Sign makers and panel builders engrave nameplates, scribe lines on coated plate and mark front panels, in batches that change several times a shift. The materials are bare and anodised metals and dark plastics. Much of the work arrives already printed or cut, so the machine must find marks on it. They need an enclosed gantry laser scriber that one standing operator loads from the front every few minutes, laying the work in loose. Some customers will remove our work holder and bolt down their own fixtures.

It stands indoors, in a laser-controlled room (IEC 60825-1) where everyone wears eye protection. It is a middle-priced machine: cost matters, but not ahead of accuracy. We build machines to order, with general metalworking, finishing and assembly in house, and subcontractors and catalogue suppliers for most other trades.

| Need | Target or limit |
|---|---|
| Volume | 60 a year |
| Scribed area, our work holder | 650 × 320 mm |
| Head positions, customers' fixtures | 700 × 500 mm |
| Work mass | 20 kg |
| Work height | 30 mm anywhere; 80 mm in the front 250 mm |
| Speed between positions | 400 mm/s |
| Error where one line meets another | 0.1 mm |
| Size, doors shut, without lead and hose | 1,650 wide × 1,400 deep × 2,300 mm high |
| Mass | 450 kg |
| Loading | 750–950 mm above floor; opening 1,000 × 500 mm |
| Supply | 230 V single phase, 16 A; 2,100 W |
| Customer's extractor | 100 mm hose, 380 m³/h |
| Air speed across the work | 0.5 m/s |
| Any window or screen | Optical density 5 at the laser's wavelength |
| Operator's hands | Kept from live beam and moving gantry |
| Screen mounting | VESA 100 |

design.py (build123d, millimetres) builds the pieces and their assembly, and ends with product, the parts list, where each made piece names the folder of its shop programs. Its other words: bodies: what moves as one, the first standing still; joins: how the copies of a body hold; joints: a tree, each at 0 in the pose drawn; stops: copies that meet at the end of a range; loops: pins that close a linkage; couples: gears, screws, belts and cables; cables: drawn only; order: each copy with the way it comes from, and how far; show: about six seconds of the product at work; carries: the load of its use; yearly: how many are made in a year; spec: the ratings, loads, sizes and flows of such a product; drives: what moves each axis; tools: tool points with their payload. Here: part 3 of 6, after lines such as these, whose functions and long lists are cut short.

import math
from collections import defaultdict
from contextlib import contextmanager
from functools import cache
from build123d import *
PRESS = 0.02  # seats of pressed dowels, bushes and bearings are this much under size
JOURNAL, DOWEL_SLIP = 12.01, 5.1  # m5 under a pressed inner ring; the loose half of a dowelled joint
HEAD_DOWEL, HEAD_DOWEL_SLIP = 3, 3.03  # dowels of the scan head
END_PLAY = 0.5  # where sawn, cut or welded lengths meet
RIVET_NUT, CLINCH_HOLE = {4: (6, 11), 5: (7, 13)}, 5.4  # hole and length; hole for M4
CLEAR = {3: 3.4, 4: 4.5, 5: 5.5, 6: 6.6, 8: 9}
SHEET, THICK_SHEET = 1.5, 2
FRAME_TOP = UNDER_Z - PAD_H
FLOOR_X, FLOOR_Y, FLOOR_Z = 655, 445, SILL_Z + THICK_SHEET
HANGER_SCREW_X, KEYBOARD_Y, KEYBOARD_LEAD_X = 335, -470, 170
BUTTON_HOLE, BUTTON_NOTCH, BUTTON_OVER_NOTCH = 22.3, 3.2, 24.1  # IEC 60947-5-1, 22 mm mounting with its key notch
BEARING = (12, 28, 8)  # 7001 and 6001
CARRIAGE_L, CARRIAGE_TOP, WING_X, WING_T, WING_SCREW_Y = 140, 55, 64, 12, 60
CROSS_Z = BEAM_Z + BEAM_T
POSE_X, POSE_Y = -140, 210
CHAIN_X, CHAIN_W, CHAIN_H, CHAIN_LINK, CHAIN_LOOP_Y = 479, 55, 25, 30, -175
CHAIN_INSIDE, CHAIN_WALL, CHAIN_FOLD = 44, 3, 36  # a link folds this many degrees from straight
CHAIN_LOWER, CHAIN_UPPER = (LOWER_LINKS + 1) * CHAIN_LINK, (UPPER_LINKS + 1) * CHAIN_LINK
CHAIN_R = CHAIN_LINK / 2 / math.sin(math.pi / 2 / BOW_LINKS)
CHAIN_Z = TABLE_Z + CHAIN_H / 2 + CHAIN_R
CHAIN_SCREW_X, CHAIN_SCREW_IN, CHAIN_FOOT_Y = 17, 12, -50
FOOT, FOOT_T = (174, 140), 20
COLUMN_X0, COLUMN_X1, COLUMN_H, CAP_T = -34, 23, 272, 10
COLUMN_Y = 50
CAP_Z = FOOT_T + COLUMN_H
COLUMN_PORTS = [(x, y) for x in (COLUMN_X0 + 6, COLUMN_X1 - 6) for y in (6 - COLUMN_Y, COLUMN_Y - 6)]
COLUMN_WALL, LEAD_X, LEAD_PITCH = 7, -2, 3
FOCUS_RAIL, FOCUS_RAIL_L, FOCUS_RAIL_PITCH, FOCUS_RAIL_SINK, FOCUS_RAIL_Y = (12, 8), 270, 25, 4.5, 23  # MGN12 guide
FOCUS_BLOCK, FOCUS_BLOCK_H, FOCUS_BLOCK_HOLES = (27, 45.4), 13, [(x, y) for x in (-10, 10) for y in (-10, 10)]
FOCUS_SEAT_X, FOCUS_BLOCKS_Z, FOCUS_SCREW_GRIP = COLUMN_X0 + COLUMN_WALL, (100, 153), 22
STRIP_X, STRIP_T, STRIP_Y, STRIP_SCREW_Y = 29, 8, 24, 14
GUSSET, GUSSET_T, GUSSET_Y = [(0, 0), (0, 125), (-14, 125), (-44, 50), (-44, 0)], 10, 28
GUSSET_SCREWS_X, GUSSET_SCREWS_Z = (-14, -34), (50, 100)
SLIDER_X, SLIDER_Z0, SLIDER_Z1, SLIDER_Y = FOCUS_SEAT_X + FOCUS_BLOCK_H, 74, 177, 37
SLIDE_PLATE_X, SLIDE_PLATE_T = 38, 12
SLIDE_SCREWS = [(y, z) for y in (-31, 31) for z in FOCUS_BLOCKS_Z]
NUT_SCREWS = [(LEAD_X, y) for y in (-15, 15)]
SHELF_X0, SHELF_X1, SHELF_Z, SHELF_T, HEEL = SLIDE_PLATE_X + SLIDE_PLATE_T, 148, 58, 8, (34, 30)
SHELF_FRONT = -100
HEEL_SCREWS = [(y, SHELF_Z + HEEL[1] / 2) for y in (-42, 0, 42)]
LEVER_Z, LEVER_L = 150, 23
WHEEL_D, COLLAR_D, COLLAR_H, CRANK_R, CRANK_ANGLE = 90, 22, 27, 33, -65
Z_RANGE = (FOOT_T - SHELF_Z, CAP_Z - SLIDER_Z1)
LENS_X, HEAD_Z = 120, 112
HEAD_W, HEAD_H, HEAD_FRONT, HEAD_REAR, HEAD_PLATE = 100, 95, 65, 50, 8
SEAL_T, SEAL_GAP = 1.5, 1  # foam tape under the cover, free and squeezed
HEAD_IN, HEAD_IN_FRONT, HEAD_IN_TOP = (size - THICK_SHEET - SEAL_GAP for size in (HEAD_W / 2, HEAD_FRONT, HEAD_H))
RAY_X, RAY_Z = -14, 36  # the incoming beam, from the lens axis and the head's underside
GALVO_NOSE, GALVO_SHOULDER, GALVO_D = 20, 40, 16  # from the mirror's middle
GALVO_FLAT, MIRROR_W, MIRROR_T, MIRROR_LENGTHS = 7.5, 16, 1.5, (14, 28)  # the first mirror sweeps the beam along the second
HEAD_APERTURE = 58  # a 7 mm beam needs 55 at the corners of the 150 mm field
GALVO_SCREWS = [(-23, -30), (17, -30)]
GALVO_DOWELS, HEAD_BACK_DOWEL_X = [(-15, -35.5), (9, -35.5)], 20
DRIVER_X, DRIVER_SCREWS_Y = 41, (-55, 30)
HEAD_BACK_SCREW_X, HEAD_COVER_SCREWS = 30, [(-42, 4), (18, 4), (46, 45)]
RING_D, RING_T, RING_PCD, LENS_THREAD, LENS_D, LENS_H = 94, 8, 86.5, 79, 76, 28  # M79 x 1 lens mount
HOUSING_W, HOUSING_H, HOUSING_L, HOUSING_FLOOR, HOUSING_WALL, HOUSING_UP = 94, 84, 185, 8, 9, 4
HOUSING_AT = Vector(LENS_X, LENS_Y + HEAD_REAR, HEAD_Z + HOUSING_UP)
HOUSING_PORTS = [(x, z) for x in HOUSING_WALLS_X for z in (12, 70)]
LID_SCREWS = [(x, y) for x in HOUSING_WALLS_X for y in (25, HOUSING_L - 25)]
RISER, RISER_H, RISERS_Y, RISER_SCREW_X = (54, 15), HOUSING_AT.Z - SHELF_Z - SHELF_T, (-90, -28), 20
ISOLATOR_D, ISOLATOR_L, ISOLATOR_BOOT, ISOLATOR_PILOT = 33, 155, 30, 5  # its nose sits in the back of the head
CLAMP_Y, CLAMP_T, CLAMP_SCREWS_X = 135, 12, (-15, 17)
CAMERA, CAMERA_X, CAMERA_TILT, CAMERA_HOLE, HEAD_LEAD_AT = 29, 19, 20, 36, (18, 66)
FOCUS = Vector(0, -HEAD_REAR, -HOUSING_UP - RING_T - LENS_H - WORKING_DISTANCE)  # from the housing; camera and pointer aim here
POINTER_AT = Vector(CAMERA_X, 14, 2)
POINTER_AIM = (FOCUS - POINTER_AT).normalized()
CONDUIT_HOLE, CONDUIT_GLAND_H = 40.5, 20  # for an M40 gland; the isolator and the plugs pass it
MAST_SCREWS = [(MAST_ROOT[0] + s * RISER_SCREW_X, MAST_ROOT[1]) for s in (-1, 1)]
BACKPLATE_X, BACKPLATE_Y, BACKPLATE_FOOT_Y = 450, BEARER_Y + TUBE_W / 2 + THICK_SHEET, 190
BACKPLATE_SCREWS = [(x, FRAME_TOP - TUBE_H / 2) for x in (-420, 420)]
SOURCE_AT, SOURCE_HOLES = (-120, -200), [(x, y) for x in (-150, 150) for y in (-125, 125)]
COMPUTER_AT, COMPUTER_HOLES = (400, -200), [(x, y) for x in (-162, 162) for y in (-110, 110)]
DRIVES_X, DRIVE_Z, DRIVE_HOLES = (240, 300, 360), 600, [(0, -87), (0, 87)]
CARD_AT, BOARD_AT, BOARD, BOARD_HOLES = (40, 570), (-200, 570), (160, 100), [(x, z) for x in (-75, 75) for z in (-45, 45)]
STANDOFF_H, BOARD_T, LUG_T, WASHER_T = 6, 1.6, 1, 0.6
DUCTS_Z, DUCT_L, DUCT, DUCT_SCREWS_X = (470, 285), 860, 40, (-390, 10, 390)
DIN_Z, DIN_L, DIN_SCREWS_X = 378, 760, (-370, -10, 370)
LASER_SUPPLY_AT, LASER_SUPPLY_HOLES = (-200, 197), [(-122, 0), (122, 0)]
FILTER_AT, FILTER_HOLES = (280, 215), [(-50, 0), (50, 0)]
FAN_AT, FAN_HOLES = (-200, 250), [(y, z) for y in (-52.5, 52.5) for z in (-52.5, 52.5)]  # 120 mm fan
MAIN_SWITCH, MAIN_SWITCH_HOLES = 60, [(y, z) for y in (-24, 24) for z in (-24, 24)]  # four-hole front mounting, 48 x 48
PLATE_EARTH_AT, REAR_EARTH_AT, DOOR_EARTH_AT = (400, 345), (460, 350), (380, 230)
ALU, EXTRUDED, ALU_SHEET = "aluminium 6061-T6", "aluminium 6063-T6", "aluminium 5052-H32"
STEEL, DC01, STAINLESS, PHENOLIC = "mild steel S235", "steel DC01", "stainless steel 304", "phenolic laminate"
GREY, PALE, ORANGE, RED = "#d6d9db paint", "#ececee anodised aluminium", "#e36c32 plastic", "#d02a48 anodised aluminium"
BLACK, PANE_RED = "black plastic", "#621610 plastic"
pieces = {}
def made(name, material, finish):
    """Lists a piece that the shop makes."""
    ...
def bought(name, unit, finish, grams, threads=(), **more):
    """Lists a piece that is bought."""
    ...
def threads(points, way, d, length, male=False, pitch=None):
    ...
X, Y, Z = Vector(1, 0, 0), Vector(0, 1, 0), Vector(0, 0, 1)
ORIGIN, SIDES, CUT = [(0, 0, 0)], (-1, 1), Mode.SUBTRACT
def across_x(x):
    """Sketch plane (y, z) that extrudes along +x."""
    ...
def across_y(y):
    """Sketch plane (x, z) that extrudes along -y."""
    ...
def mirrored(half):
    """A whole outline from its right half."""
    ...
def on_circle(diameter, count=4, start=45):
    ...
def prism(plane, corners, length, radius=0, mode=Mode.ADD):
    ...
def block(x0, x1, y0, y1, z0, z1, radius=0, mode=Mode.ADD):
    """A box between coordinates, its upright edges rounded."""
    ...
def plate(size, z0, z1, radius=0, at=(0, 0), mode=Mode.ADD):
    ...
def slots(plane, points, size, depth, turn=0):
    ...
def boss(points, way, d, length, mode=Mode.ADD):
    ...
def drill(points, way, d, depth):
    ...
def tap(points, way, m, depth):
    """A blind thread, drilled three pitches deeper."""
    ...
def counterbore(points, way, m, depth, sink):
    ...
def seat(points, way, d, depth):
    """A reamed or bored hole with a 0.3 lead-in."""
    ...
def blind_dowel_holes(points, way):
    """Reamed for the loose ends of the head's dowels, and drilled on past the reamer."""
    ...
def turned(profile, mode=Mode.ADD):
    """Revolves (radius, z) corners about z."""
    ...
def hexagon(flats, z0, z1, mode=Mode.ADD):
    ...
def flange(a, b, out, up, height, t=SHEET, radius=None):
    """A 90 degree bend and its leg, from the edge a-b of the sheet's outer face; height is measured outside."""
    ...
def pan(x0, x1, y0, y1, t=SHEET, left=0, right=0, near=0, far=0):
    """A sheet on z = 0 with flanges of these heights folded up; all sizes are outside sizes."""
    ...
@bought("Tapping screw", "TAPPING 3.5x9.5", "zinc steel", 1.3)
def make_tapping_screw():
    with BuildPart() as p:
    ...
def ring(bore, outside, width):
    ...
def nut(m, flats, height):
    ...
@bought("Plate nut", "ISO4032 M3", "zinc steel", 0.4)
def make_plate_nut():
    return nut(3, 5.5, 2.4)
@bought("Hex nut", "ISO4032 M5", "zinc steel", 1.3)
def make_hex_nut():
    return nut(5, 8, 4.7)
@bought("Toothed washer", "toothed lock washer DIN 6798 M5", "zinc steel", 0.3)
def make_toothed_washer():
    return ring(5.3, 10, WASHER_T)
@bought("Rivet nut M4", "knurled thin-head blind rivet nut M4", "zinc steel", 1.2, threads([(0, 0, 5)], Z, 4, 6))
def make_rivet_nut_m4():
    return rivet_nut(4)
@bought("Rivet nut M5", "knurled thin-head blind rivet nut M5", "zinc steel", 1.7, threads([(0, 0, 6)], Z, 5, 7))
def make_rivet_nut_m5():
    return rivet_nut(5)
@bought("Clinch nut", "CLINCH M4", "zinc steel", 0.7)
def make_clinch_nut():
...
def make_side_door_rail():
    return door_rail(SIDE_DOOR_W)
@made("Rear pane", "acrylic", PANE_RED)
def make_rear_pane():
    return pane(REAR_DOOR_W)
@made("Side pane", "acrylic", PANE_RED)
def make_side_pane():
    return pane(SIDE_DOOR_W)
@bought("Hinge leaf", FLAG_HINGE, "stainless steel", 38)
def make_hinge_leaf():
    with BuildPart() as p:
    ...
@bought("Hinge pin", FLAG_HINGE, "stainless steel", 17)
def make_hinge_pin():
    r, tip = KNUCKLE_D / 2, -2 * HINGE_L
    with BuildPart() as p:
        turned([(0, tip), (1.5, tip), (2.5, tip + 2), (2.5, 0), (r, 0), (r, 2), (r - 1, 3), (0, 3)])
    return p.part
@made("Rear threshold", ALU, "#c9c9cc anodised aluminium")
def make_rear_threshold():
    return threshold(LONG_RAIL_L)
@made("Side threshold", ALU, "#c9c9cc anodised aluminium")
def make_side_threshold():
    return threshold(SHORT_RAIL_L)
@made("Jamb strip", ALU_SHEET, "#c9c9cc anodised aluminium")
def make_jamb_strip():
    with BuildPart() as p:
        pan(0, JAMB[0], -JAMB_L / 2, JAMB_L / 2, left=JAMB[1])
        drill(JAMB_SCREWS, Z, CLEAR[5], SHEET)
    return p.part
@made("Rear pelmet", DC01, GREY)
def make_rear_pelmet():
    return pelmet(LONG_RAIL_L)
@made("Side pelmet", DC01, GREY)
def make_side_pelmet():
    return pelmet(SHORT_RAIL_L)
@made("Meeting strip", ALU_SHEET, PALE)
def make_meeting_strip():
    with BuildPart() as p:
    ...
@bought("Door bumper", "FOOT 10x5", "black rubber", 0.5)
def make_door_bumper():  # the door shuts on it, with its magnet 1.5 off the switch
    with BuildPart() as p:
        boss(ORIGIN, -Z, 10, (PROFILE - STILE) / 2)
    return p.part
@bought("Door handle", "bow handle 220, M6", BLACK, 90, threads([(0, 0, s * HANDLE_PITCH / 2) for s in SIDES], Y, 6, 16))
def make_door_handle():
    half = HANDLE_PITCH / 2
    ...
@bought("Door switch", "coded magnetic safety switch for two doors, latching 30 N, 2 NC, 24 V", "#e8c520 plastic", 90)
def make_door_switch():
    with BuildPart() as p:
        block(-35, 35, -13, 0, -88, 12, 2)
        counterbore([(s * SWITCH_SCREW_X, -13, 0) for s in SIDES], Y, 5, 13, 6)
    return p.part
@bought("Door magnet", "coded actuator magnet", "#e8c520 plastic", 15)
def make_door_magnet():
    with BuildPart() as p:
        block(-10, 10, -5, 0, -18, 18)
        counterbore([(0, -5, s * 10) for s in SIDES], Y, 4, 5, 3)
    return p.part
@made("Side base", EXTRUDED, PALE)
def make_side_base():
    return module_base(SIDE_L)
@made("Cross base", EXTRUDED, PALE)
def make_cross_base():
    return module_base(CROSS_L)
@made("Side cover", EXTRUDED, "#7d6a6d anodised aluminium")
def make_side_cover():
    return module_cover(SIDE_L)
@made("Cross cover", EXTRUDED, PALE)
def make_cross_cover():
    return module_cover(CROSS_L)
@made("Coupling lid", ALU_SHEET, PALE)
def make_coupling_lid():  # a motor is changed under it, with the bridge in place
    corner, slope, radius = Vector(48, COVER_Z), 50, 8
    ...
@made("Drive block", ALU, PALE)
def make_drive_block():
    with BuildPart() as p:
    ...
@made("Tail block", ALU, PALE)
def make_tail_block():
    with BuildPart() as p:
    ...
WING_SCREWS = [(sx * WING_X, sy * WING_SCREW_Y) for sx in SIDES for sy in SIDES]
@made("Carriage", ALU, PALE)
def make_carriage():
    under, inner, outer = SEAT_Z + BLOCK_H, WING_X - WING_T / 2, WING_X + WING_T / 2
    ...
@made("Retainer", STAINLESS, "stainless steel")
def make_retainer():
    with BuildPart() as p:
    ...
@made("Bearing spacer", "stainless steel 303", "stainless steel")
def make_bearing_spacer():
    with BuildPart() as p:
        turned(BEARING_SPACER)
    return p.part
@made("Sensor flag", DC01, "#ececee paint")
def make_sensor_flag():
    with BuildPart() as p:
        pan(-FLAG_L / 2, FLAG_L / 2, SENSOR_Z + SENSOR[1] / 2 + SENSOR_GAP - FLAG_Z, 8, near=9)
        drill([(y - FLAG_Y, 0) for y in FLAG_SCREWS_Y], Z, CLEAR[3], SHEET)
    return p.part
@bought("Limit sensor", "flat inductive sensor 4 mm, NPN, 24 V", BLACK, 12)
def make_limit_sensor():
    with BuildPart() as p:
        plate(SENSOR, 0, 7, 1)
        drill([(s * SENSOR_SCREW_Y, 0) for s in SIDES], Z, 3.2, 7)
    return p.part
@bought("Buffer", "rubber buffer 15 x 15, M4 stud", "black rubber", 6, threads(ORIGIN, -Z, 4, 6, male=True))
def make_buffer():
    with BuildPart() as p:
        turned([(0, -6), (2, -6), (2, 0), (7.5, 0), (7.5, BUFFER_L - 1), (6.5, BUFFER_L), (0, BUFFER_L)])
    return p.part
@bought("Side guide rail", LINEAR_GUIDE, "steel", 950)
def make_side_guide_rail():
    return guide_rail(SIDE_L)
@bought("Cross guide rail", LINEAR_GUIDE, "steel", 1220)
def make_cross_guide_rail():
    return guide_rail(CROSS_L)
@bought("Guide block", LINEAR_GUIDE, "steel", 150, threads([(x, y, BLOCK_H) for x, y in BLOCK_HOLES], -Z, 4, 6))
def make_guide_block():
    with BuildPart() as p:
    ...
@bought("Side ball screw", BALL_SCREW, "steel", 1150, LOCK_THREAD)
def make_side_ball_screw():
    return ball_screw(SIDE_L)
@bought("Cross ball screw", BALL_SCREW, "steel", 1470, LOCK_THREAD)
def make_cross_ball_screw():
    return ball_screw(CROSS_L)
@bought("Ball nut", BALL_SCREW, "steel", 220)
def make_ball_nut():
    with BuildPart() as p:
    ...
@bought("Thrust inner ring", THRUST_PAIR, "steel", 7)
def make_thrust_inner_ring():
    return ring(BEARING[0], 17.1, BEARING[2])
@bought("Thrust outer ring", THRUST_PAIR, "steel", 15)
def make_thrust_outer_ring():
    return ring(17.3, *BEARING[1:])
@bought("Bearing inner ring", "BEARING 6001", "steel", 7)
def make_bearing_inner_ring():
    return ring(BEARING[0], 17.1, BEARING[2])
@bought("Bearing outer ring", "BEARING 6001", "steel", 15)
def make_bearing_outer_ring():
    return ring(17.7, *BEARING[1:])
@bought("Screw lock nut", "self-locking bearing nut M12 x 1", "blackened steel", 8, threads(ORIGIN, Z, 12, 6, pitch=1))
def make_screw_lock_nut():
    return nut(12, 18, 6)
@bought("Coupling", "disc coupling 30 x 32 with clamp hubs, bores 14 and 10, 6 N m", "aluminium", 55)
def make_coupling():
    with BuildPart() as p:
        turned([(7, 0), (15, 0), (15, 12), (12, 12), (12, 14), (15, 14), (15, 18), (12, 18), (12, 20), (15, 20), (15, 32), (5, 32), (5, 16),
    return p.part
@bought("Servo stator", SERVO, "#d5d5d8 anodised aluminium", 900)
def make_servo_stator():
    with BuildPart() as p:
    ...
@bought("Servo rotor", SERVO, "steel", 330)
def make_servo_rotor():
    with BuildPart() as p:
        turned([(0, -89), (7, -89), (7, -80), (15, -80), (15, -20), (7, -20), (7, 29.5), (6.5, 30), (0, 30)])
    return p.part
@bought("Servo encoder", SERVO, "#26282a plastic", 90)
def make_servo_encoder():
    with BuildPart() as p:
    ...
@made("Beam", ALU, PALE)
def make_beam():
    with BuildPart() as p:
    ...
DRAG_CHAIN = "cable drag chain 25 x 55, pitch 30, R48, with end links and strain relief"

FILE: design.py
def chain_sides(eyes=True, pins=True):
    """From one pivot to the next along -y: outer ears with eyes, and inner ears with pins and stop lugs. The chain folds toward +z."""
    inside, outside, h, middle, ear, lug = CHAIN_INSIDE / 2, CHAIN_W / 2, CHAIN_H / 2, -CHAIN_LINK / 2, 2.6, 8.5
    for s in SIDES:
        block(s * inside, s * outside, middle - 2 if pins else -CHAIN_LINK, middle + 2 if eyes else 0, -h, h)
        if pins:
            block(s * inside, s * (inside + ear), -CHAIN_LINK, middle, -h, h)
            for y, d, length in ((0, CHAIN_H, ear), (0, 6, 2 * ear), (lug, 3, 2 * ear)):
                boss([(s * inside, -CHAIN_LINK - y, 0)], X * s, d, length)
        if eyes:
            block(s * (outside - ear), s * outside, middle, 0, -h, h)
            boss([(s * outside, 0, 0)], X * -s, CHAIN_H, ear)
    if eyes:
        with BuildSketch(across_x(-outside)) as openings:
            Circle(3.1)
            SlotArc(Edge.make_circle(lug, start_angle=180, end_angle=180 + CHAIN_FOLD), 3.2)
        extrude(openings.sketch, CHAIN_W, dir=X, mode=CUT)


def chain_bar(side, length):
    z = side * (CHAIN_H - CHAIN_WALL) / 2
    plate((CHAIN_INSIDE, length), z - CHAIN_WALL / 2, z + CHAIN_WALL / 2, at=(0, -CHAIN_LINK / 2))


@bought("Chain link", DRAG_CHAIN, BLACK, 14, material="PA6")
def make_chain_link():
    with BuildPart() as p:
        chain_sides()
        chain_bar(-1, CHAIN_LINK - 2)
        chain_bar(1, CHAIN_LINK - 12)
    return p.part


@bought("Chain end", DRAG_CHAIN, BLACK, 20, material="PA6")
def make_chain_end():
    with BuildPart() as p:
        chain_sides(eyes=False)
        chain_bar(-1, CHAIN_LINK - 2)
        drill([(s * CHAIN_SCREW_X, -CHAIN_SCREW_IN) for s in SIDES], -Z, CLEAR[4], CHAIN_H)
    return p.part


@bought("Moving chain end", DRAG_CHAIN, BLACK, 20, material="PA6")
def make_moving_chain_end():
    with BuildPart() as p:
        chain_sides(pins=False)
        chain_bar(1, CHAIN_LINK - 10)
        drill([(s * CHAIN_SCREW_X, CHAIN_SCREW_IN - CHAIN_LINK) for s in SIDES], Z, CLEAR[4], CHAIN_H)
    return p.part


CHAIN_END_Y, CHAIN_END_Z = CHAIN_LOOP_Y + CHAIN_UPPER, CHAIN_Z + CHAIN_R - CHAIN_H / 2


@made("Chain bracket", DC01, "black paint")
def make_chain_bracket():
    t, half, web, rise, end = THICK_SHEET, CHAIN_W / 2, CHAIN_FOOT_Y - 16, CHAIN_END_Z - CROSS_Z, CHAIN_END_Y - POSE_Y
    with BuildPart() as p:
        pan(-half, half, web, CHAIN_FOOT_Y + 8, t, near=rise - 2 * t)
        flange((-half, web + t, rise - 2 * t), (half, web + t, rise - 2 * t), Z, -Y, web + t - end + 28, t)
        drill([(s * CHAIN_SCREW_X, CHAIN_FOOT_Y) for s in SIDES], Z, CLEAR[4], t)
        drill([(s * CHAIN_SCREW_X, end - CHAIN_SCREW_IN, rise) for s in SIDES], -Z, CLINCH_HOLE, t)
    return p.part


# ---------------------------------------------------------------- focus column
FOOT_SCREWS = [(y, x) for x, y in WING_SCREWS]
COLUMN_DOWELS = [((COLUMN_X0 + COLUMN_X1) / 2, s * (COLUMN_Y - 6)) for s in SIDES]
FOCUS_RAIL_HOLES = [k * FOCUS_RAIL_PITCH for k in range(-5, 6)]
FOCUS_RAIL_SCREWS = [(s * FOCUS_RAIL_Y, COLUMN_H / 2 + z) for s in SIDES for z in FOCUS_RAIL_HOLES]
FOCUS_BLOCK_SCREWS = [p for s in SIDES for z in FOCUS_BLOCKS_Z for p in shifted(FOCUS_BLOCK_HOLES, (s * FOCUS_RAIL_Y, z))]
GUSSET_SCREWS = [(COLUMN_X0 + 4, s * GUSSET_Y, z) for s in SIDES for z in GUSSET_SCREWS_Z]
STRIP_SCREWS = [(STRIP_X + STRIP_T / 2, s * STRIP_SCREW_Y) for s in SIDES]
GUSSET_FOOT_SCREWS = [(COLUMN_X0 + x, s * GUSSET_Y) for x in GUSSET_SCREWS_X for s in SIDES]


def at_height(points, z):
    return [(x, y, z) for x, y in points]


@made("Column foot", ALU, PALE)
def make_column_foot():
    with BuildPart() as p:
        plate(FOOT, 0, FOOT_T, 4)
        counterbore(at_height(FOOT_SCREWS, FOOT_T), -Z, 5, FOOT_T, 10)
        seat([(0, s * WING_X, FOOT_T) for s in SIDES], -Z, DOWEL_SLIP, FOOT_T)
        counterbore(COLUMN_PORTS + GUSSET_FOOT_SCREWS, Z, 5, FOOT_T, 10)
        counterbore(STRIP_SCREWS, Z, 4, FOOT_T, 12)
        seat(at_height(COLUMN_DOWELS, FOOT_T), -Z, 5 - PRESS, FOOT_T)
        seat([(LEAD_X, 0, FOOT_T)], -Z, 12 - PRESS, 8)
    return p.part


@made("Column", ALU, PALE)
def make_column():
    shoulder = FOCUS_RAIL_Y - FOCUS_RAIL[0] / 2
    with BuildPart() as p:
        block(COLUMN_X0, COLUMN_X1, -COLUMN_Y, COLUMN_Y, 0, COLUMN_H)
        block(FOCUS_SEAT_X, COLUMN_X1, -SLIDER_Y - 1, SLIDER_Y + 1, 0, COLUMN_H, mode=CUT)
        block(FOCUS_SEAT_X, FOCUS_SEAT_X + 1.5, -shoulder, shoulder, 0, COLUMN_H)  # both rails lie against this rib
        tap(COLUMN_PORTS, Z, 5, 14)
        tap(at_height(COLUMN_PORTS, COLUMN_H), -Z, 5, 14)
        drill(COLUMN_DOWELS, Z, DOWEL_SLIP, 9)
        drill([(COLUMN_X0, y, z) for y, z in FOCUS_RAIL_SCREWS], X, 3, COLUMN_WALL)  # M3
        drill(GUSSET_SCREWS, -X, CLEAR[5], COLUMN_WALL)
        drill(GUSSET_SCREWS, X, 10.5, COLUMN_WALL)
    return p.part


@made("Gusset", ALU, PALE)
def make_gusset():
    with BuildPart() as p:
        prism(across_y(GUSSET_T / 2), GUSSET, GUSSET_T)
        tap([(x, 0, 0) for x in GUSSET_SCREWS_X], Z, 5, 12)
        tap([(0, 0, z) for z in GUSSET_SCREWS_Z], -X, 5, 10)
    return p.part


def scale_ticks():
    """Height and length of each tick; the slide plate's top edge is the pointer"""
    return [(SLIDER_Z1 + Z_RANGE[0] - FOOT_T + mm, 5 if mm % 10 else 10) for mm in range(0, 151, 2)]


@made("Scale strip", ALU, PALE)
def make_scale_strip():
    with BuildPart() as p:
        block(-STRIP_Y, STRIP_Y, 0, COLUMN_H, 0, STRIP_T)
        tap([(s * STRIP_SCREW_Y, 0, STRIP_T / 2) for s in SIDES], Y, 4, 12)
        tap([(s * STRIP_SCREW_Y, COLUMN_H, STRIP_T / 2) for s in SIDES], -Y, 4, 12)
        with BuildSketch(Plane.XY.offset(STRIP_T)):
            for height, length in scale_ticks():
                with Locations((2 - STRIP_Y + length / 2, height)):
                    Rectangle(length, 0.3)
        extrude(amount=-0.3, mode=CUT)
    return p.part


@made("Column cap", ALU, "#b9b4b0 anodised aluminium")
def make_column_cap():
    with BuildPart() as p:
        block(COLUMN_X0, STRIP_X + STRIP_T + 1.5, -COLUMN_Y, COLUMN_Y, 0, CAP_T, 2)
        counterbore(at_height(COLUMN_PORTS, CAP_T), -Z, 5, CAP_T, 5.5)
        counterbore(at_height(STRIP_SCREWS, CAP_T), -Z, 4, CAP_T, 4.5)
        seat([(LEAD_X, 0)], Z, BEARING[1] - PRESS, BEARING[2])
        drill([(LEAD_X, 0)], Z, 23, CAP_T)
    return p.part


@made("Slider", ALU, PALE)
def make_slider():
    height, depth = SLIDER_Z1 - SLIDER_Z0, SLIDE_PLATE_X - SLIDER_X
    with BuildPart() as p:
        block(SLIDER_X, SLIDE_PLATE_X, -SLIDER_Y, SLIDER_Y, 0, height)
        block(STRIP_X - 0.2, SLIDE_PLATE_X, -STRIP_Y - 1, STRIP_Y + 1, 0, height, mode=CUT)
        drill([(LEAD_X, 0)], Z, 17, height)
        counterbore([(SLIDE_PLATE_X, y, z - SLIDER_Z0) for y, z in FOCUS_BLOCK_SCREWS], -X, 3, depth, depth - FOCUS_SCREW_GRIP)
        seat([(LEAD_X, 0)], Z, 20.05, 26)
        tap(NUT_SCREWS, Z, 4, 9)
        tap([(SLIDE_PLATE_X, y, z - SLIDER_Z0) for y, z in SLIDE_SCREWS], -X, 5, 12)
    return p.part


@made("Slide plate", ALU, PALE)
def make_slide_plate():
    with BuildPart() as p:
        block(0, SLIDE_PLATE_T, -COLUMN_Y, COLUMN_Y, 0, SLIDER_Z1 - SHELF_Z)
        counterbore([(SLIDE_PLATE_T, y, z - SHELF_Z) for y, z in SLIDE_SCREWS], -X, 5, SLIDE_PLATE_T, 5.5)
        counterbore([(0, y, z - SHELF_Z) for y, z in HEEL_SCREWS], X, 5, SLIDE_PLATE_T, 5.5)
        drill([(0, 0, LEVER_Z - SHELF_Z)], X, 6, SLIDE_PLATE_T)  # M6
    return p.part


RISER_SCREWS = [(LENS_X + s * RISER_SCREW_X, y) for s in SIDES for y in RISERS_Y]


@made("Shelf", ALU, PALE)
def make_shelf():
    length = SHELF_X1 - SHELF_X0
    with BuildPart() as p:
        prism(across_y(COLUMN_Y), [(0, 0), (length, 0), (length, SHELF_T), (HEEL[0], SHELF_T), HEEL, (0, HEEL[1])], COLUMN_Y - SHELF_FRONT)
        tap([(0, y, z - SHELF_Z) for y, z in HEEL_SCREWS], X, 5, 12)
        tap([(HEEL[0], y, z - SHELF_Z) for y, z in MAST_SCREWS], -X, 5, 12)
        drill(shifted(RISER_SCREWS, (-SHELF_X0, 0)), Z, 5, SHELF_T)
    return p.part


@made("Riser", ALU, PALE)
def make_riser():
    with BuildPart() as p:
        plate(RISER, 0, RISER_H)
        drill([(s * RISER_SCREW_X, 0) for s in SIDES], Z, CLEAR[5], RISER_H)
    return p.part


FOCUS_GUIDE = "linear guide MGN12H, rail and preloaded ball blocks"
FOCUS_RAIL_HALF = [(FOCUS_RAIL[0] / 2 - groove, z) for groove, z in ((0, 0), (0, 4.5), (1, 5.5), (0, 6.5), (0, FOCUS_RAIL[1]))]


@bought("Focus rail", FOCUS_GUIDE, "steel", 175)
def make_focus_rail():
    holes = [(0, y, FOCUS_RAIL[1]) for y in FOCUS_RAIL_HOLES]
    with BuildPart() as p:
        prism(across_y(FOCUS_RAIL_L / 2), mirrored(FOCUS_RAIL_HALF), FOCUS_RAIL_L)
        drill(holes, -Z, 3.5, FOCUS_RAIL[1])
        drill(holes, -Z, 6, FOCUS_RAIL_SINK)
    return p.part


@bought("Focus block", FOCUS_GUIDE, "steel", 54, threads(at_height(FOCUS_BLOCK_HOLES, FOCUS_BLOCK_H), -Z, 3, 3.5))
def make_focus_block():
    with BuildPart() as p:
        plate((FOCUS_BLOCK[0], 32.4), 3, FOCUS_BLOCK_H)
        plate((FOCUS_BLOCK[0] - 1, FOCUS_BLOCK[1]), 3, FOCUS_BLOCK_H - 0.5)  # end caps with wipers
        prism(across_y(FOCUS_BLOCK[1] / 2), mirrored([(u + 0.03, v + 0.03 * (v == FOCUS_RAIL[1])) for u, v in FOCUS_RAIL_HALF]), FOCUS_BLOCK[1], mode=CUT)
        drill(at_height(FOCUS_BLOCK_HOLES, FOCUS_BLOCK_H), -Z, 3, 3.5)
    return p.part


@bought("Foot bush", "sintered bronze bush 8 x 12 x 8", "bronze", 4, material="sintered bronze")
def make_foot_bush():
    return ring(8.05, 12, 8)


LEAD_SCREW = "lead screw Tr12 x 3 with flanged bronze nut and pinned thrust collar, ends machined"
WHEEL_Z = CAP_Z + CAP_T + COLLAR_H + 1
WHEEL_SCREW_Z, WHEEL_FLAT = 6, 4


@bought("Lead screw", LEAD_SCREW, "steel", 260)
def make_lead_screw():
    wheel, top, bearing_top = WHEEL_Z - FOOT_T, COLUMN_H - END_PLAY, COLUMN_H + BEARING[2]
    collar = [(6, top - 8), (8, top - 8), (8, top)]
    journal = [(JOURNAL / 2, top), (JOURNAL / 2, bearing_top), (5.95, bearing_top)]
    with BuildPart() as p:
        turned([(0, -7), (3.5, -7), (4, -6.5), (4, 0), (5.5, 0), (6, 0.5), *collar, *journal, (5.95, wheel), (5, wheel), (5, wheel + 24), (0, wheel + 24)])
        block(-6, 6, WHEEL_FLAT, 6, wheel + 1, wheel + 24, mode=CUT)  # flat for the handwheel's set screw
    return p.part


@bought("Lead nut", LEAD_SCREW, "bronze", 75)
def make_lead_nut():
    with BuildPart() as p:
        plate((21, 40), -5, 0, 6)
        boss(ORIGIN, Z, 20, 25)
        drill([(0, 0, -5)], Z, 12.1, 30)
        drill(shifted(NUT_SCREWS, (-LEAD_X, 0)), -Z, CLEAR[4], 5)
    return p.part


WHEEL_COLLAR = [(6.05, -3), (8.25, -3), (8.25, 0), (COLLAR_D / 2, 0), (COLLAR_D / 2, 14), (8.5, COLLAR_H), (6.05, COLLAR_H)]


@made("Wheel collar", ALU, RED)
def make_wheel_collar():
    with BuildPart() as p:
        turned(WHEEL_COLLAR)
    return p.part


@bought("Handwheel", "solid handwheel 90 with handle, bore 10", BLACK, 170, threads([(0, 5, WHEEL_SCREW_Z)], Y, 5, 12), material="bakelite")
def make_handwheel():
    r = WHEEL_D / 2
    with BuildPart() as p:
        turned([(5.02, 0), (15, 0), (24, 16), (r - 3, 16), (r, 19), (r, 36), (r - 3, 39), (24, 39), (20, 33), (0, 33), (0, 25), (5.02, 25)])
        drill([(x, y, 16) for x, y in on_circle(WHEEL_D + 12, 12, 15)], Z, 17, 23)  # finger flutes
        with BuildSketch(Plane.XZ):
            Polygon(*[(CRANK_R + u, z) for u, z in ((0, 39), (8, 39), (8, 48), (11, 72), (10.5, 82), (8, 85), (0, 85))], align=None)
        revolve(axis=Axis((CRANK_R, 0, 0), Z))
        drill([(0, 0, WHEEL_SCREW_Z)], Y, 5, 25)
    return p.part


@bought("Clamp lever", "adjustable clamp lever M6 x 14, brass tip", BLACK, 35, threads(ORIGIN, X, 6, 14, male=True))
def make_clamp_lever():
    with BuildPart() as p:
        boss(ORIGIN, X, 6, 14)
        boss([(14, 0, 0)], X, 18, LEVER_L - 14)
        prism(across_y(4), [(14.5, 0), (16.5, -58), (LEVER_L - 0.5, -58), (LEVER_L - 0.5, 0)], 8, 2)
    return p.part


# ---------------------------------------------------------------- beam housing
HOUSING_RAY = (RAY_X, RAY_Z - HOUSING_UP)
CLAMP_SCREWS = [(RAY_X + x, CLAMP_Y) for x in CLAMP_SCREWS_X]
CAMERA_FOOT_SCREWS, CAMERA_SCREWS = [(s * 8, 26) for s in SIDES], [(s * 10, 26) for s in SIDES]
CAMERA_LEAN, CAMERA_UP = Rot(-CAMERA_TILT, 0, 0), Z.rotate(Axis.X, -CAMERA_TILT)


def sight_line(z):
    """Where the camera's axis passes this height."""
    return FOCUS.Y + (z - FOCUS.Z) * CAMERA_UP.Y / CAMERA_UP.Z


CAMERA_BRACKET_AT = (CAMERA_X, sight_line(HOUSING_FLOOR) + CAMERA / 2 / CAMERA_UP.Z)


@made("Beam housing", ALU, PALE)
def make_beam_housing():
    half = HOUSING_W / 2
    with BuildPart() as p:
        block(-half, half, 0, HOUSING_L, 0, HOUSING_H)
        block(HOUSING_WALL - half, half - HOUSING_WALL, 0, HOUSING_L, HOUSING_FLOOR, HOUSING_H, mode=CUT)
        tap([(x, 0, z) for x, z in HOUSING_PORTS], Y, 4, 11)
        tap([(x, HOUSING_L, z) for x, z in HOUSING_PORTS], -Y, 4, 11)
        tap(at_height(LID_SCREWS, HOUSING_H), -Z, 3, 7)
        drill(shifted(RISER_SCREWS, (-HOUSING_AT.X, -HOUSING_AT.Y)), Z, CLEAR[5], HOUSING_FLOOR)
        drill(CLAMP_SCREWS, Z, CLEAR[4], HOUSING_FLOOR)
        drill([(CAMERA_X, sight_line(HOUSING_FLOOR / 2))], Z, CAMERA_HOLE, HOUSING_FLOOR)
        drill(shifted(CAMERA_FOOT_SCREWS, CAMERA_BRACKET_AT), Z, 4, HOUSING_FLOOR)
        drill([POINTER_AT], POINTER_AIM, 14, HOUSING_FLOOR)  # spot face
        drill([POINTER_AT], -POINTER_AIM, 10, HOUSING_FLOOR)  # M10
    return p.part


@made("Housing lid", ALU_SHEET, PALE)
def make_housing_lid():
    with BuildPart() as p:
        block(-HOUSING_W / 2, HOUSING_W / 2, 0.3, HOUSING_L, 0, THICK_SHEET, 1)
        drill(LID_SCREWS, Z, CLEAR[3], THICK_SHEET)
    return p.part


@made("Housing end", ALU_SHEET, PALE)
def make_housing_end():
    with BuildPart() as p:
        block(-HOUSING_W / 2, HOUSING_W / 2, 0, HOUSING_H + THICK_SHEET, 0, THICK_SHEET, 2)
        drill(HOUSING_PORTS, Z, CLEAR[4], THICK_SHEET)
        drill([HOUSING_RAY], Z, CONDUIT_HOLE, THICK_SHEET)
    return p.part


CLAMP_TOP, CLAMP_SCREW_X = 46, 25


@made("Isolator clamp", ALU, PALE)
def make_isolator_clamp():
    z = HOUSING_RAY[1] - HOUSING_FLOOR
    with BuildPart() as p:
        block(-20.5, 32, -CLAMP_T / 2, CLAMP_T / 2, 0, CLAMP_TOP)
        seat([(0, CLAMP_T / 2, z)], -Y, ISOLATOR_D + 0.04, CLAMP_T)
        block(0, 32, -CLAMP_T / 2, CLAMP_T / 2, z - 2.5, z + 2.5, mode=CUT)  # slit
        drill([(CLAMP_SCREW_X, 0, z)], Z, CLEAR[4], CLAMP_TOP)
        tap([(CLAMP_SCREW_X, 0, z - 2.5)], -Z, 4, 12)
        tap([(x, 0) for x in CLAMP_SCREWS_X], Z, 4, 7.2)
    return p.part


FIBRE_LASER = "fibre laser source 1064 nm 60 W with red guide beam, 5 m fibre and output isolator, 24 V 380 W"


@bought("Isolator", "output isolator and collimator of the fibre laser", "#2a2a2e anodised aluminium", 520)
def make_isolator():
    r, length = ISOLATOR_D / 2, ISOLATOR_L
    with BuildPart() as p:
        turned([(0, 4), (6, 4), (6, 0), (r - 1, 0), (r, 1), (r, length), (8, length), (8, length + 14), (5, length + ISOLATOR_BOOT), (0, length + ISOLATOR_BOOT)])
    return p.part


@bought("Camera", "USB camera 12 MP with C-mount lens 12 mm, 5 V 3 W", BLACK, 170, threads([(x, CAMERA / 2, z) for x, z in CAMERA_SCREWS], -Y, 3, 5))
def make_camera():
    """It looks at the middle of the scan field, and sees it from front to back."""
    with BuildPart() as p:
        plate((CAMERA, CAMERA), 4, 44, 2)
        turned([(0, -34), (12, -34), (12, -38), (14.5, -38), (14.5, -2), (12.7, -2), (12.7, 4), (0, 4)])
        drill([(x, CAMERA / 2, z) for x, z in CAMERA_SCREWS], -Y, 3, 5)
    return p.part


@made("Camera bracket", ALU_SHEET, PALE)
def make_camera_bracket():
    t, top, back = THICK_SHEET, CAMERA_UP * 38, CAMERA_UP.cross(X) * THICK_SHEET
    heel = t / math.tan(math.radians(90 - CAMERA_TILT) / 2)
    with BuildPart() as p:
        with BuildSketch(across_x(-15)) as section:
            Polygon((0, 0), (34, 0), (34, t), (heel, t), (top.Y + back.Y, top.Z + back.Z), (top.Y, top.Z), align=None)
            for corner, radius in (((heel, t), t), ((0, 0), 2 * t)):
                fillet(section.vertices().sort_by_distance(corner)[0], radius)
        extrude(amount=30)
        drill(CAMERA_FOOT_SCREWS, Z, CLEAR[4], t)
        slots(Plane(back, x_dir=X, z_dir=-back), CAMERA_SCREWS, (10, CLEAR[3]), t, 90)  # the camera's focus is set here
    return p.part


@bought("Pointer", "red laser pointer module M10, 5 V 1 mW", "brass", 14, threads(ORIGIN, -Z, 10, 14, male=True))
def make_pointer():
    """Its dot meets the source's own guide beam, which comes through the mirrors, when the work is in focus."""
    with BuildPart() as p:
        turned([(0, -14), (5, -14), (5, 0), (6.5, 0), (6.5, 12), (2, 12), (2, 10), (0, 10)])
        for s in SIDES:
            block(s * 5.5, s * 7, -7, 7, 4, 12, mode=CUT)  # spanner flats
    return p.part


# ---------------------------------------------------------------- scan head, about the lens axis and its underside
RING_SCREWS = on_circle(RING_PCD, 3, 90)
HEAD_BACK_Y = HEAD_REAR - HEAD_PLATE
HEAD_BACK_SCREWS = [(s * HEAD_BACK_SCREW_X, HEAD_REAR - HEAD_PLATE / 2) for s in SIDES]
HEAD_BACK_DOWELS = [(s * HEAD_BACK_DOWEL_X, HEAD_REAR - HEAD_PLATE / 2) for s in SIDES]
RING_DOWELS = on_circle(RING_PCD, 2, 0)
HEAD_SOCKET_AT = Vector(HEAD_LEAD_AT[0], HEAD_REAR, HEAD_LEAD_AT[1] + HOUSING_UP)


@made("Head floor", ALU, PALE)
def make_head_floor():
    with BuildPart() as p:
        block(-HEAD_IN, HEAD_IN, -HEAD_IN_FRONT, HEAD_REAR, 0, HEAD_PLATE)
        fillet(p.edges().filter_by(Axis.Z).group_by(Axis.Y)[0], 1)
        seat(at_height(HEAD_BACK_DOWELS + GALVO_DOWELS + RING_DOWELS, HEAD_PLATE), -Z, HEAD_DOWEL - PRESS, HEAD_PLATE)
        drill(ORIGIN, Z, HEAD_APERTURE, HEAD_PLATE)
        counterbore(at_height(RING_SCREWS, HEAD_PLATE), -Z, 3, HEAD_PLATE, 3.5)
        counterbore(GALVO_SCREWS, Z, 4, HEAD_PLATE, 4.5)
        drill(HEAD_BACK_SCREWS, Z, CLEAR[4], HEAD_PLATE)
        drill([(s * DRIVER_X, y) for s in SIDES for y in DRIVER_SCREWS_Y], Z, 3, HEAD_PLATE)
        for s in SIDES:
            tap([(s * HEAD_IN, y, z) for y, z in HEAD_COVER_SCREWS[:2]], X * -s, 3, 7)
    return p.part


@made("Head back", ALU, PALE)
def make_head_back():
    with BuildPart() as p:
        block(-HEAD_IN, HEAD_IN, HEAD_BACK_Y, HEAD_REAR, HEAD_PLATE, HEAD_IN_TOP)
        fillet(p.edges().filter_by(Axis.Y).group_by(Axis.Z)[-1], 1)
        drill([(x, HEAD_REAR, z + HOUSING_UP) for x, z in HOUSING_PORTS], -Y, CLEAR[4], HEAD_PLATE)
        drill([(RAY_X, HEAD_REAR, RAY_Z)], -Y, 10.5, HEAD_PLATE)
        seat([(RAY_X, HEAD_REAR, RAY_Z)], -Y, ISOLATOR_D + 0.04, ISOLATOR_PILOT)  # centres the beam, and shuts its way against fume
        drill([HEAD_SOCKET_AT], -Y, 20.4, HEAD_PLATE)
        blind_dowel_holes(at_height(HEAD_BACK_DOWELS, HEAD_PLATE), Z)
        tap(at_height(HEAD_BACK_SCREWS, HEAD_PLATE), Z, 4, 10)
        for s in SIDES:
            tap([(s * HEAD_IN, *HEAD_COVER_SCREWS[2])], X * -s, 3, 7)
    return p.part


@bought("Head socket", "sealed panel socket M20 with keyed plug, 14 poles, 5 A", "nickel", 35, threads(ORIGIN, -Z, 20, 14, male=True, pitch=1.5))
def make_head_socket():
    with BuildPart() as p:
        turned([(0, -14), (10, -14), (10, 0), (12.5, 0), (12.5, 3), (10.5, 3), (10.5, 18), (6, 28), (0, 28)])
    return p.part


@bought("Head seal", "self-adhesive closed-cell foam tape 8 x 1.5", "black rubber", 1, material="foam")
def make_head_seal():  # round the edges of the head's floor and back
    x = HEAD_IN + SEAL_T
    with BuildPart() as p:
        block(-x, x, -HEAD_IN_FRONT - SEAL_T, HEAD_REAR, 0, HEAD_PLATE)
        block(-x, x, HEAD_BACK_Y, HEAD_REAR, 0, HEAD_IN_TOP + SEAL_T)
        fillet(p.edges().filter_by(Axis.Y).group_by(Axis.Z)[-1], 1 + SEAL_T)
        block(-HEAD_IN, HEAD_IN, -HEAD_IN_FRONT, HEAD_REAR, 0, HEAD_IN_TOP, mode=CUT)
        drill([(-x, y, z) for y, z in HEAD_COVER_SCREWS], X, CLEAR[3], 2 * x)
    return p.part


@made("Head cover", ALU_SHEET, "white paint")
def make_head_cover():  # seam sealer closes its two corners from inside
    length, t = HEAD_FRONT + HEAD_REAR, THICK_SHEET
    with BuildPart() as p:
        pan(-HEAD_W / 2, HEAD_W / 2, 0, length, t, left=HEAD_H, right=HEAD_H, near=HEAD_H)
        block(-HEAD_W / 2, HEAD_W / 2, 0, t, 2.5 * t, HEAD_H)  # the front laps over the sides
        for s in SIDES:
            block(s * (HEAD_W / 2 - t), s * HEAD_W / 2, t + 0.5, 2 * t, 2.5 * t, HEAD_H)
        drill([(-HEAD_W / 2, y + HEAD_FRONT, HEAD_H - z) for y, z in HEAD_COVER_SCREWS], X, CLEAR[3], HEAD_W)
    return p.part


GALVO_GRIP = (GALVO_NOSE + GALVO_SHOULDER) / 2
GALVO_BLOCK_X = (-30, 24)


@made("Galvo block", ALU, "#2a2a2e anodised aluminium")
def make_galvo_block():
    (x0, x1), top, under = GALVO_BLOCK_X, RAY_Z + GALVO_SHOULDER, RAY_Z + GALVO_NOSE
    with BuildPart() as p:
        relief = [(-GALVO_NOSE - 4, HEAD_PLATE), (-GALVO_NOSE - 4, 20), (-GALVO_NOSE, 20)]  # for the beam at full swing
        prism(across_x(x0), [(-GALVO_SHOULDER, HEAD_PLATE), *relief, (-GALVO_NOSE, under), (16, under), (16, top), (-GALVO_SHOULDER, top)], x1 - x0)
        seat([(RAY_X, 0, top)], -Z, GALVO_D + 0.02, top - under)
        seat([(0, -GALVO_SHOULDER, RAY_Z)], Y, GALVO_D + 0.02, top - under)
        drill([(x0, 0, RAY_Z + GALVO_GRIP)], X, 4, RAY_X - x0)  # M4 set screws
        drill([(x1, -GALVO_GRIP, RAY_Z)], -X, 4, x1)
        tap(at_height(GALVO_SCREWS, HEAD_PLATE), Z, 4, 10)
        blind_dowel_holes(at_height(GALVO_DOWELS, HEAD_PLATE), Z)
    return p.part


GALVO = "galvanometer motor with mirror for an 8 mm beam and optical angle detector, 15 V"


@bought("Galvo motor", GALVO, "blackened steel", 70)
def make_galvo_motor():
    r = GALVO_D / 2
    with BuildPart() as p:
        turned([(2.03, GALVO_NOSE), (r - 0.5, GALVO_NOSE), (r, GALVO_NOSE + 0.5), (r, GALVO_SHOULDER), (13, GALVO_SHOULDER), (13, 53), (0, 53), (0, 44), (2.03, 44), (2.03, 38.03), (3.2, 38.03), (3.2, 24.97), (2.03, 24.97)])
        block(0, 18, -9, 9, 45, 50)  # detector board and socket
        block(-r, r, -r, -GALVO_FLAT, GALVO_GRIP - 4, GALVO_GRIP + 4, mode=CUT)  # the set screw clocks it by this flat
    return p.part


def galvo_rotor(length):
    """The mirror's face lies on the axis, and looks toward +y."""
    w, h = MIRROR_W / 2, length / 2
    with BuildPart() as p:
        turned([(0, h - 0.5), (2, h - 0.5), (2, 25), (3, 25), (3, 38), (2, 38), (2, 43), (0, 43)])
        prism(across_y(0), mirrored([(w - 2, -h), (w, 2 - h), (w, h - 2), (w - 2, h)]), MIRROR_T)
    return p.part


@bought("Galvo mirror", GALVO, "chrome", 5)
def make_galvo_mirror():
    return galvo_rotor(MIRROR_LENGTHS[0])


@bought("Long galvo mirror", GALVO, "chrome", 6)
def make_long_galvo_mirror():
    return galvo_rotor(MIRROR_LENGTHS[1])


DRIVER_HALF = (DRIVER_SCREWS_Y[1] - DRIVER_SCREWS_Y[0]) / 2


@bought("Galvo driver", "galvanometer servo driver board, XY2-100, 15 V 20 W", "#1f6b3a plastic", 60)
def make_galvo_driver():
    with BuildPart() as p:
        plate((10, 2 * DRIVER_HALF + 10), 0, 5)  # heat spreader
        block(3, 4.6, -35, 35, 5, 62)
        for y, z in ((-20, 12), (0, 12), (20, 12), (-12, 32), (12, 32)):
            block(0, 3, y - 6, y + 6, z, z + 12)
        block(-3, 3, -30, 30, 52, 60)  # sockets
        drill([(0, s * DRIVER_HALF) for s in SIDES], Z, CLEAR[3], 5)
    return p.part


LENS_RING = [(LENS_THREAD / 2, 0), (RING_D / 2, 0), (RING_D / 2, RING_T - 1), (RING_D / 2 - 1, RING_T), (LENS_THREAD / 2, RING_T)]


@made("Lens ring", ALU, "#2a2a2e anodised aluminium")
def make_lens_ring():
    with BuildPart() as p:
        turned(LENS_RING)
        drill(RING_SCREWS, Z, 3, RING_T)
        drill(RING_DOWELS, Z, HEAD_DOWEL_SLIP, RING_T)
    return p.part


@bought("Scan lens", "f-theta lens 210 mm, 1064 nm, M79 x 1", "#1c1c1e anodised aluminium", 480, threads(ORIGIN, -Z, LENS_THREAD, 7, male=True, pitch=1))
def make_scan_lens():
    r = LENS_D / 2
    with BuildPart() as p:
        turned([(0, -3), (32, -3), (32, -7), (LENS_THREAD / 2, -7), (LENS_THREAD / 2, 0), (42, 0), (42, 2), (r, 4), (r, LENS_H - 2), (r - 2, LENS_H), (r - 5, LENS_H), (r - 5, LENS_H - 3), (0, LENS_H - 3)])
    return p.part


# ---------------------------------------------------------------- control bay
# What hangs on the backplate is drawn with x across, y out of the plate and z up.
def on_plate(points, y=0):
    return [(x, y, z) for x, z in points]


DRIVE_SCREWS = [point for x in DRIVES_X for point in shifted(DRIVE_HOLES, (x, DRIVE_Z))]
SUPPLY_SCREWS = shifted(LASER_SUPPLY_HOLES, LASER_SUPPLY_AT) + shifted(FILTER_HOLES, FILTER_AT)

DUCT_SCREWS = [(x, z) for x in DUCT_SCREWS_X for z in DUCTS_Z]
DIN_SCREWS = [(x, DIN_Z) for x in DIN_SCREWS_X]
BACKPLATE_NUTS = DRIVE_SCREWS + SUPPLY_SCREWS + DUCT_SCREWS + DIN_SCREWS
STANDOFFS = shifted(BOARD_HOLES, CARD_AT) + shifted(BOARD_HOLES, BOARD_AT)


@made("Backplate", "galvanised steel DX51D", "zinc steel")
def make_backplate():
    """It stands on the floor and laps the back of a table bearer; slots take up 3 mm of the weldment's scatter each way."""
    t, slot = THICK_SHEET, (CLEAR[5] + 6, CLEAR[5])
    with BuildPart() as p:
        pan(-BACKPLATE_X, BACKPLATE_X, 0, FRAME_TOP - FLOOR_Z - 2, t, near=36)
        slots(across_y(t), [(s * HANGER_SCREW_X, BACKPLATE_Y - BACKPLATE_FOOT_Y) for s in SIDES], slot, t, 90)
        slots(Plane.XY, shifted(BACKPLATE_SCREWS, (0, -FLOOR_Z)), slot, t, 90)
        drill(shifted([PLATE_EARTH_AT], (0, -FLOOR_Z)), Z, CLEAR[5], t)
        drill(shifted(BACKPLATE_NUTS, (0, -FLOOR_Z)), Z, CLINCH_HOLE, t)
        drill(shifted(STANDOFFS, (0, -FLOOR_Z)), Z, 4.2, t)
    return p.part


@bought("Laser source", FIBRE_LASER, "#3a3d42 paint", 11000)
def make_laser_source():
    with BuildPart() as p:
        plate((310, 260), 0, 120)
        for corner in SOURCE_HOLES:
            plate((18, 18), 6, 120, 3, at=corner, mode=CUT)
        drill(SOURCE_HOLES, Z, CLEAR[4], 6)
        block(155, 191, -118, 118, 20, 100)
        drill([(191, y, 60) for y in (-78, 0, 78)], -X, 72, 8)  # three fans
        boss([(-155, y, 60) for y in (-90, 30)], -X, 16, 45)  # fibre and power outlets
        block(-163, -155, 60, 113, 54, 66)  # 25-pin socket
    return p.part


@bought("Computer", "industrial computer, 230 V 150 W", "#24262a paint", 5500)
def make_computer():
    with BuildPart() as p:
        plate((344, 260), 0, 2, 4)
        plate((300, 280), 2, 110, 4)
        with BuildSketch(Plane.XY.offset(110)):
            with GridLocations(0, 20, 1, 13):
                Rectangle(280, 5)
        extrude(amount=12)
        drill(COMPUTER_HOLES, Z, CLEAR[4], 2)
    return p.part


@bought("Servo drive", "AC servo drive 400 W, 230 V, 2.8 A rated, 8.4 A peak, with quick stop, safe torque off and dynamic braking", "#2d3138 plastic", 850)
def make_servo_drive():
    with BuildPart() as p:
        block(-24, 24, 0, 2, -94, 94)
        block(-24, 24, 2, 140, -80, 80)
        for z0, z1 in ((-70, -30), (-20, 20), (45, 65)):
            block(-10, 10, 140, 148, z0, z1)
        drill(on_plate(DRIVE_HOLES), Y, CLEAR[4], 2)
    return p.part


def flanged_box(width, depth, height, holes):
    reach = holes[1][0] + 7
    with BuildPart() as p:
        block(-reach, reach, 0, 2, -height / 2, height / 2)
        block(-width / 2, width / 2, 2, depth, -height / 2, height / 2, 2)
        drill(on_plate(holes), Y, CLEAR[4], 2)
    return p.part


@bought("Laser supply", "power supply 230 V to 24 V 21 A", "aluminium", 1300)
def make_laser_supply():
    return flanged_box(230, 42, 110, LASER_SUPPLY_HOLES)


@bought("Mains filter", "mains filter 250 V 16 A", "nickel", 250)
def make_mains_filter():
    return flanged_box(85, 42, 54, FILTER_HOLES)


@bought("Wire duct", "slotted wiring duct 40 x 40", "#8d9296 plastic", 300, material="PVC")
def make_wire_duct():
    with BuildPart() as p:
        block(-DUCT_L / 2, DUCT_L / 2, 0, DUCT, -DUCT / 2, DUCT / 2)
        block(-DUCT_L / 2, DUCT_L / 2, DUCT - 2, DUCT, -DUCT / 2 - 0.5, DUCT / 2 + 0.5)  # beads for the cover
        block(-DUCT_L / 2, DUCT_L / 2, 2, DUCT, 1.5 - DUCT / 2, DUCT / 2 - 1.5, mode=CUT)
        with BuildSketch(Plane.XY.offset(-DUCT / 2)):
            with Locations((0, DUCT)):
                with GridLocations(20, 0, 41, 1):
                    Rectangle(12, 2 * DUCT - 14)
        extrude(amount=DUCT, mode=CUT)
        drill([(x, 0, 0) for x in DUCT_SCREWS_X], Y, CLEAR[4], 2)
    return p.part


@bought("Duct cover", "snap-on cover for a 40 wiring duct", "#8d9296 plastic", 90, material="PVC")
def make_duct_cover():
    edge = DUCT / 2
    half = [(edge + 0.6, DUCT), (edge + 0.6, DUCT - 2), (edge, DUCT - 2), (edge + 0.6, DUCT - 5), (edge + 1.8, DUCT - 5), (edge + 1.8, DUCT + 1.2)]
    with BuildPart() as p:
        prism(across_x(-DUCT_L / 2), [(y, z) for z, y in mirrored(half)], DUCT_L)
    return p.part


@bought("DIN rail", "top-hat rail EN 60715 35 x 7.5", "zinc steel", 260)
def make_din_rail():
    half = [(13.5, 0), (13.5, 6.5), (17.5, 6.5), (17.5, 7.5), (12.5, 7.5), (12.5, 1)]
    with BuildPart() as p:
        prism(across_x(-DIN_L / 2), [(y, z) for z, y in mirrored(half)], DIN_L)
        drill([(x, 0, 0) for x in DIN_SCREWS_X], Y, CLEAR[4], 1)
    return p.part


def din_device(width, height, depth, poles):
    """A housing with a nose, terminal screws and a clip for the EN 60715 rail."""
    half = [(height / 2, 4), (height / 2, depth - 18), (height / 4, depth - 18), (height / 4, depth)]
    clip = [(15.5, 4), (15.5, 6.5), (17.5, 6.5), (17.5, 7.5)]
    with BuildPart() as p:
        prism(across_x(-width / 2), [(y, z) for z, y in mirrored(half)], width)
        prism(across_x(-width / 2), [(y, z) for z, y in mirrored(clip)], width, mode=CUT)
        drill([(width * ((k + 0.5) / poles - 0.5), depth - 18, s * 3 * height / 8) for k in range(poles) for s in SIDES], -Y, 4.6, 4)
    return p.part


@bought("Breaker", "circuit breaker 2-pole C16 with residual-current trip (RCBO), 230 V 16 A, rail clip", "white plastic", 230)
def make_breaker():
    return din_device(36, 84, 72, 2)


@bought("Terminal block", "terminal block 12-way with earth, 230 V 24 A, rail clip", "#9aa0a4 plastic", 160)
def make_terminal_block():
    return din_device(96, 60, 56, 12)


@bought("Contactor", "contactor 230 V 18 A, coil 24 V, rail clip", "#44484e plastic", 350)
def make_contactor():
    return din_device(45, 78, 90, 4)


@bought("Safety relay", "configurable two-channel safety relay 24 V with two-hand input, delayed outputs and manual reset, rail clip", "#c82a2a plastic", 220)
def make_safety_relay():
    return din_device(45, 100, 115, 6)


@bought("Control supply", "power supply 230 V to 24 V 5 A, rail clip", "aluminium", 600)
def make_control_supply():
    return din_device(40, 125, 115, 4)


@bought("Card supply", "power supply 230 V to 5 V 3 A, rail clip", "#44484e plastic", 190)
def make_card_supply():
    return din_device(23, 90, 100, 3)


@bought("Scanner supply", "power supply 230 V to +15 V and -15 V 3 A, rail clip", "aluminium", 550)
def make_scanner_supply():
    return din_device(55, 125, 105, 5)


def bare_board():
    plate(BOARD, 0, BOARD_T, 3)
    drill(BOARD_HOLES, Z, 3.2, BOARD_T)


@bought("Marking card", "laser marking card, USB, XY2-100, three step axes, 5 V 5 W", "#1f6b3a plastic", 150)
def make_marking_card():
    with BuildPart() as p:
        bare_board()
        for x in (-44, 0, 44):
            plate((40, 14), BOARD_T, 26, at=(x, -43))  # sockets
        plate((24, 24), BOARD_T, 4, at=(0, 8))
        plate((14, 14), BOARD_T, 3.5, at=(40, 15))
    return p.part


@made("Interface board", "FR4", "#1f6b3a plastic")
def make_interface_board():
    with BuildPart() as p:
        bare_board()
    return p.part


@bought("Fan", "fan 120 x 38, 24 V 5 W, with finger guard", BLACK, 260, threads(FAN_HOLES, Z, 4, 12))
def make_fan():
    with BuildPart() as p:
        plate((120, 120), 0, 38, 6)
        drill(ORIGIN, Z, 114, 38)
        boss(ORIGIN, Z, 46, 38)
        with BuildSketch(Plane.XY.offset(35)):
            for r in (50, 41, 32):
                Circle(r)
                Circle(r - 2, mode=CUT)
            Rectangle(118, 5)
            Rectangle(5, 118)
        extrude(amount=3)
        drill(FAN_HOLES, Z, 4, 12)
    return p.part


@bought("Fan filter", "louvred filter cover for a 120 fan", "#c4c7c9 plastic", 50)
def make_fan_filter():
    with BuildPart() as p:
        plate((126, 126), 0, 8, 6)
        with BuildSketch():
            with GridLocations(0, 10, 1, 10):
                Rectangle(94, 7)
        extrude(amount=8, mode=CUT)
        drill(FAN_HOLES, Z, CLEAR[4], 8)
    return p.part


@bought("Main switch", "rotary mains isolator switch 2-pole, 230 V 20 A", "#44484e plastic", 120, threads(MAIN_SWITCH_HOLES, Z, 4, 12))
def make_main_switch():
    with BuildPart() as p:
        plate((MAIN_SWITCH, MAIN_SWITCH), 0, 60, 4)
        drill(ORIGIN, Z, BUTTON_HOLE, 14)
        drill(MAIN_SWITCH_HOLES, Z, 4, 12)
    return p.part


@bought("Main switch handle", "lockable isolator handle, four-hole fixing", "#d8352a plastic", 45)
def make_main_switch_handle():
    with BuildPart() as p:
        plate((64, 64), 0, 5, 5)
        drill(MAIN_SWITCH_HOLES, Z, CLEAR[4], 5)
        boss(ORIGIN, -Z, 20, 13)
        boss(ORIGIN, Z, 46, 15)
        plate((12, 46), 15, 30, 3)
    return p.part


@bought("Gland", "cable gland M20 with strain relief clamp", BLACK, 12, threads(ORIGIN, -Z, 20, 9, male=True, pitch=1.5))
def make_gland():
    with BuildPart() as p:
        hexagon(24, 0, 5)
        turned([(0, -9), (10, -9), (10, 7), (12, 7), (12, 22), (8, 27), (0, 27)])
        drill([(0, 0, -9)], Z, 10, 36)
    return p.part


@bought("Gland nut", "gland lock nut M20 x 1.5", BLACK, 3, threads(ORIGIN, Z, 20, 5, pitch=1.5))
def make_gland_nut():
    return nut(20, 26, 5)


@bought("Mains plug", "mains plug with earth, 250 V 16 A", BLACK, 60)
def make_mains_plug():
    with BuildPart() as p:
        block(-18, 18, 0, 40, 0, 34, 6)
        for x, z in ((-8, 11), (8, 11), (0, 25)):
            block(x - 1, x + 1, 40, 60, z - 4, z + 4)
    return p.part


@bought("Earth lug", "earth ring terminal M5, 2.5 mm2", "tin", 2, material="copper")
def make_earth_lug():
    with BuildPart() as p:
        boss(ORIGIN, Z, 11, LUG_T)
        block(-14, 0, -3, 3, 0, LUG_T)
        block(-20, -10, -3, 3, 0, 6)
        drill(ORIGIN, Z, 5.3, LUG_T)
    return p.part


# ---------------------------------------------------------------- putting it together
places, bodies, joins, order = defaultdict(list), defaultdict(list, frame=[]), [], []
joints, stops, loops, couples, drives = [], [], [], [], []
frames, benches = [(Location(), "frame")], [order]
SCREW_KINDS = {"Cap": "ISO4762", "Button": "ISO7380", "Set": "ISO4026"}  # on gantry, head and doors they are set with thread locker


@contextmanager
def within(place=Location(), body=None):
    """What is fitted inside is placed from here, and moves with this body."""
    frames.append((frames[-1][0] * place, body or frames[-1][1]))
    yield
    frames.pop()


def point(p):
    return [round(v, 3) for v in (frames[-1][0] * Pos(Vector(p))).position]


def direction(way):
    return [round(v, 6) for v in (frames[-1][0] * Pos(way)).position - frames[-1][0].position]


def at(origin, z=Z, x=None):
    """A place: the piece's origin, and where its z and x point."""
    return Plane(Vector(origin), x_dir=x or (Y if abs(z.X) > 0.9 else X), z_dir=z).location


def copy(piece, place=Location()):
    places[piece].append(frames[-1][0] * place)
    name = f"{piece}-{len(places[piece])}"
    bodies[frames[-1][1]].append(name)
    return name


def put(names, way=None, travel=60, path=()):
    step = {"put": list(names)}
    if path:
        step["path"] = [direction(move) for move in path]
    elif way:
        step |= {"from": direction(way), "travel": travel}
    benches[-1].append(step)
    return names


def fit(piece, place=Location(), way=None, travel=60, path=(), **joined):
    """One copy in a step of its own; each further word is a join and the copies that it joins."""
    name = put([copy(piece, place)], way, travel, path)[0]
    joins.extend([name, other, kind] for kind, others in joined.items() for other in others)
    return name


def fit_all(piece, spots, way, travel=60, **joined):
    names = put([copy(piece, place) for place in spots], way, travel)
    joins.extend([name, other, kind] for kind, other in joined.items() for name in names)
    return names

def screws(kind, m, length, points, way, reached=()):
    """Screws whose heads bear at these points, driven along way; reached is the rest of their way out of a closed room."""
    piece = f"{kind} screw M{m}x{length}"
    pieces[piece] = {"bought": f"{SCREW_KINDS[kind]} M{m}x{length}", "finish": "stainless steel" if kind == "Button" else "blackened steel"}
    return put([copy(piece, at(p, -way)) for p in points], -way, length + 30, reached and [way * -(length + 30), *reached])


def clinch_nuts(sheet, points, side):
    fit_all("Clinch nut", [at(p, side) for p in points], side, 15, press=sheet)  # as with studs and standoffs, the sheet flows into their groove
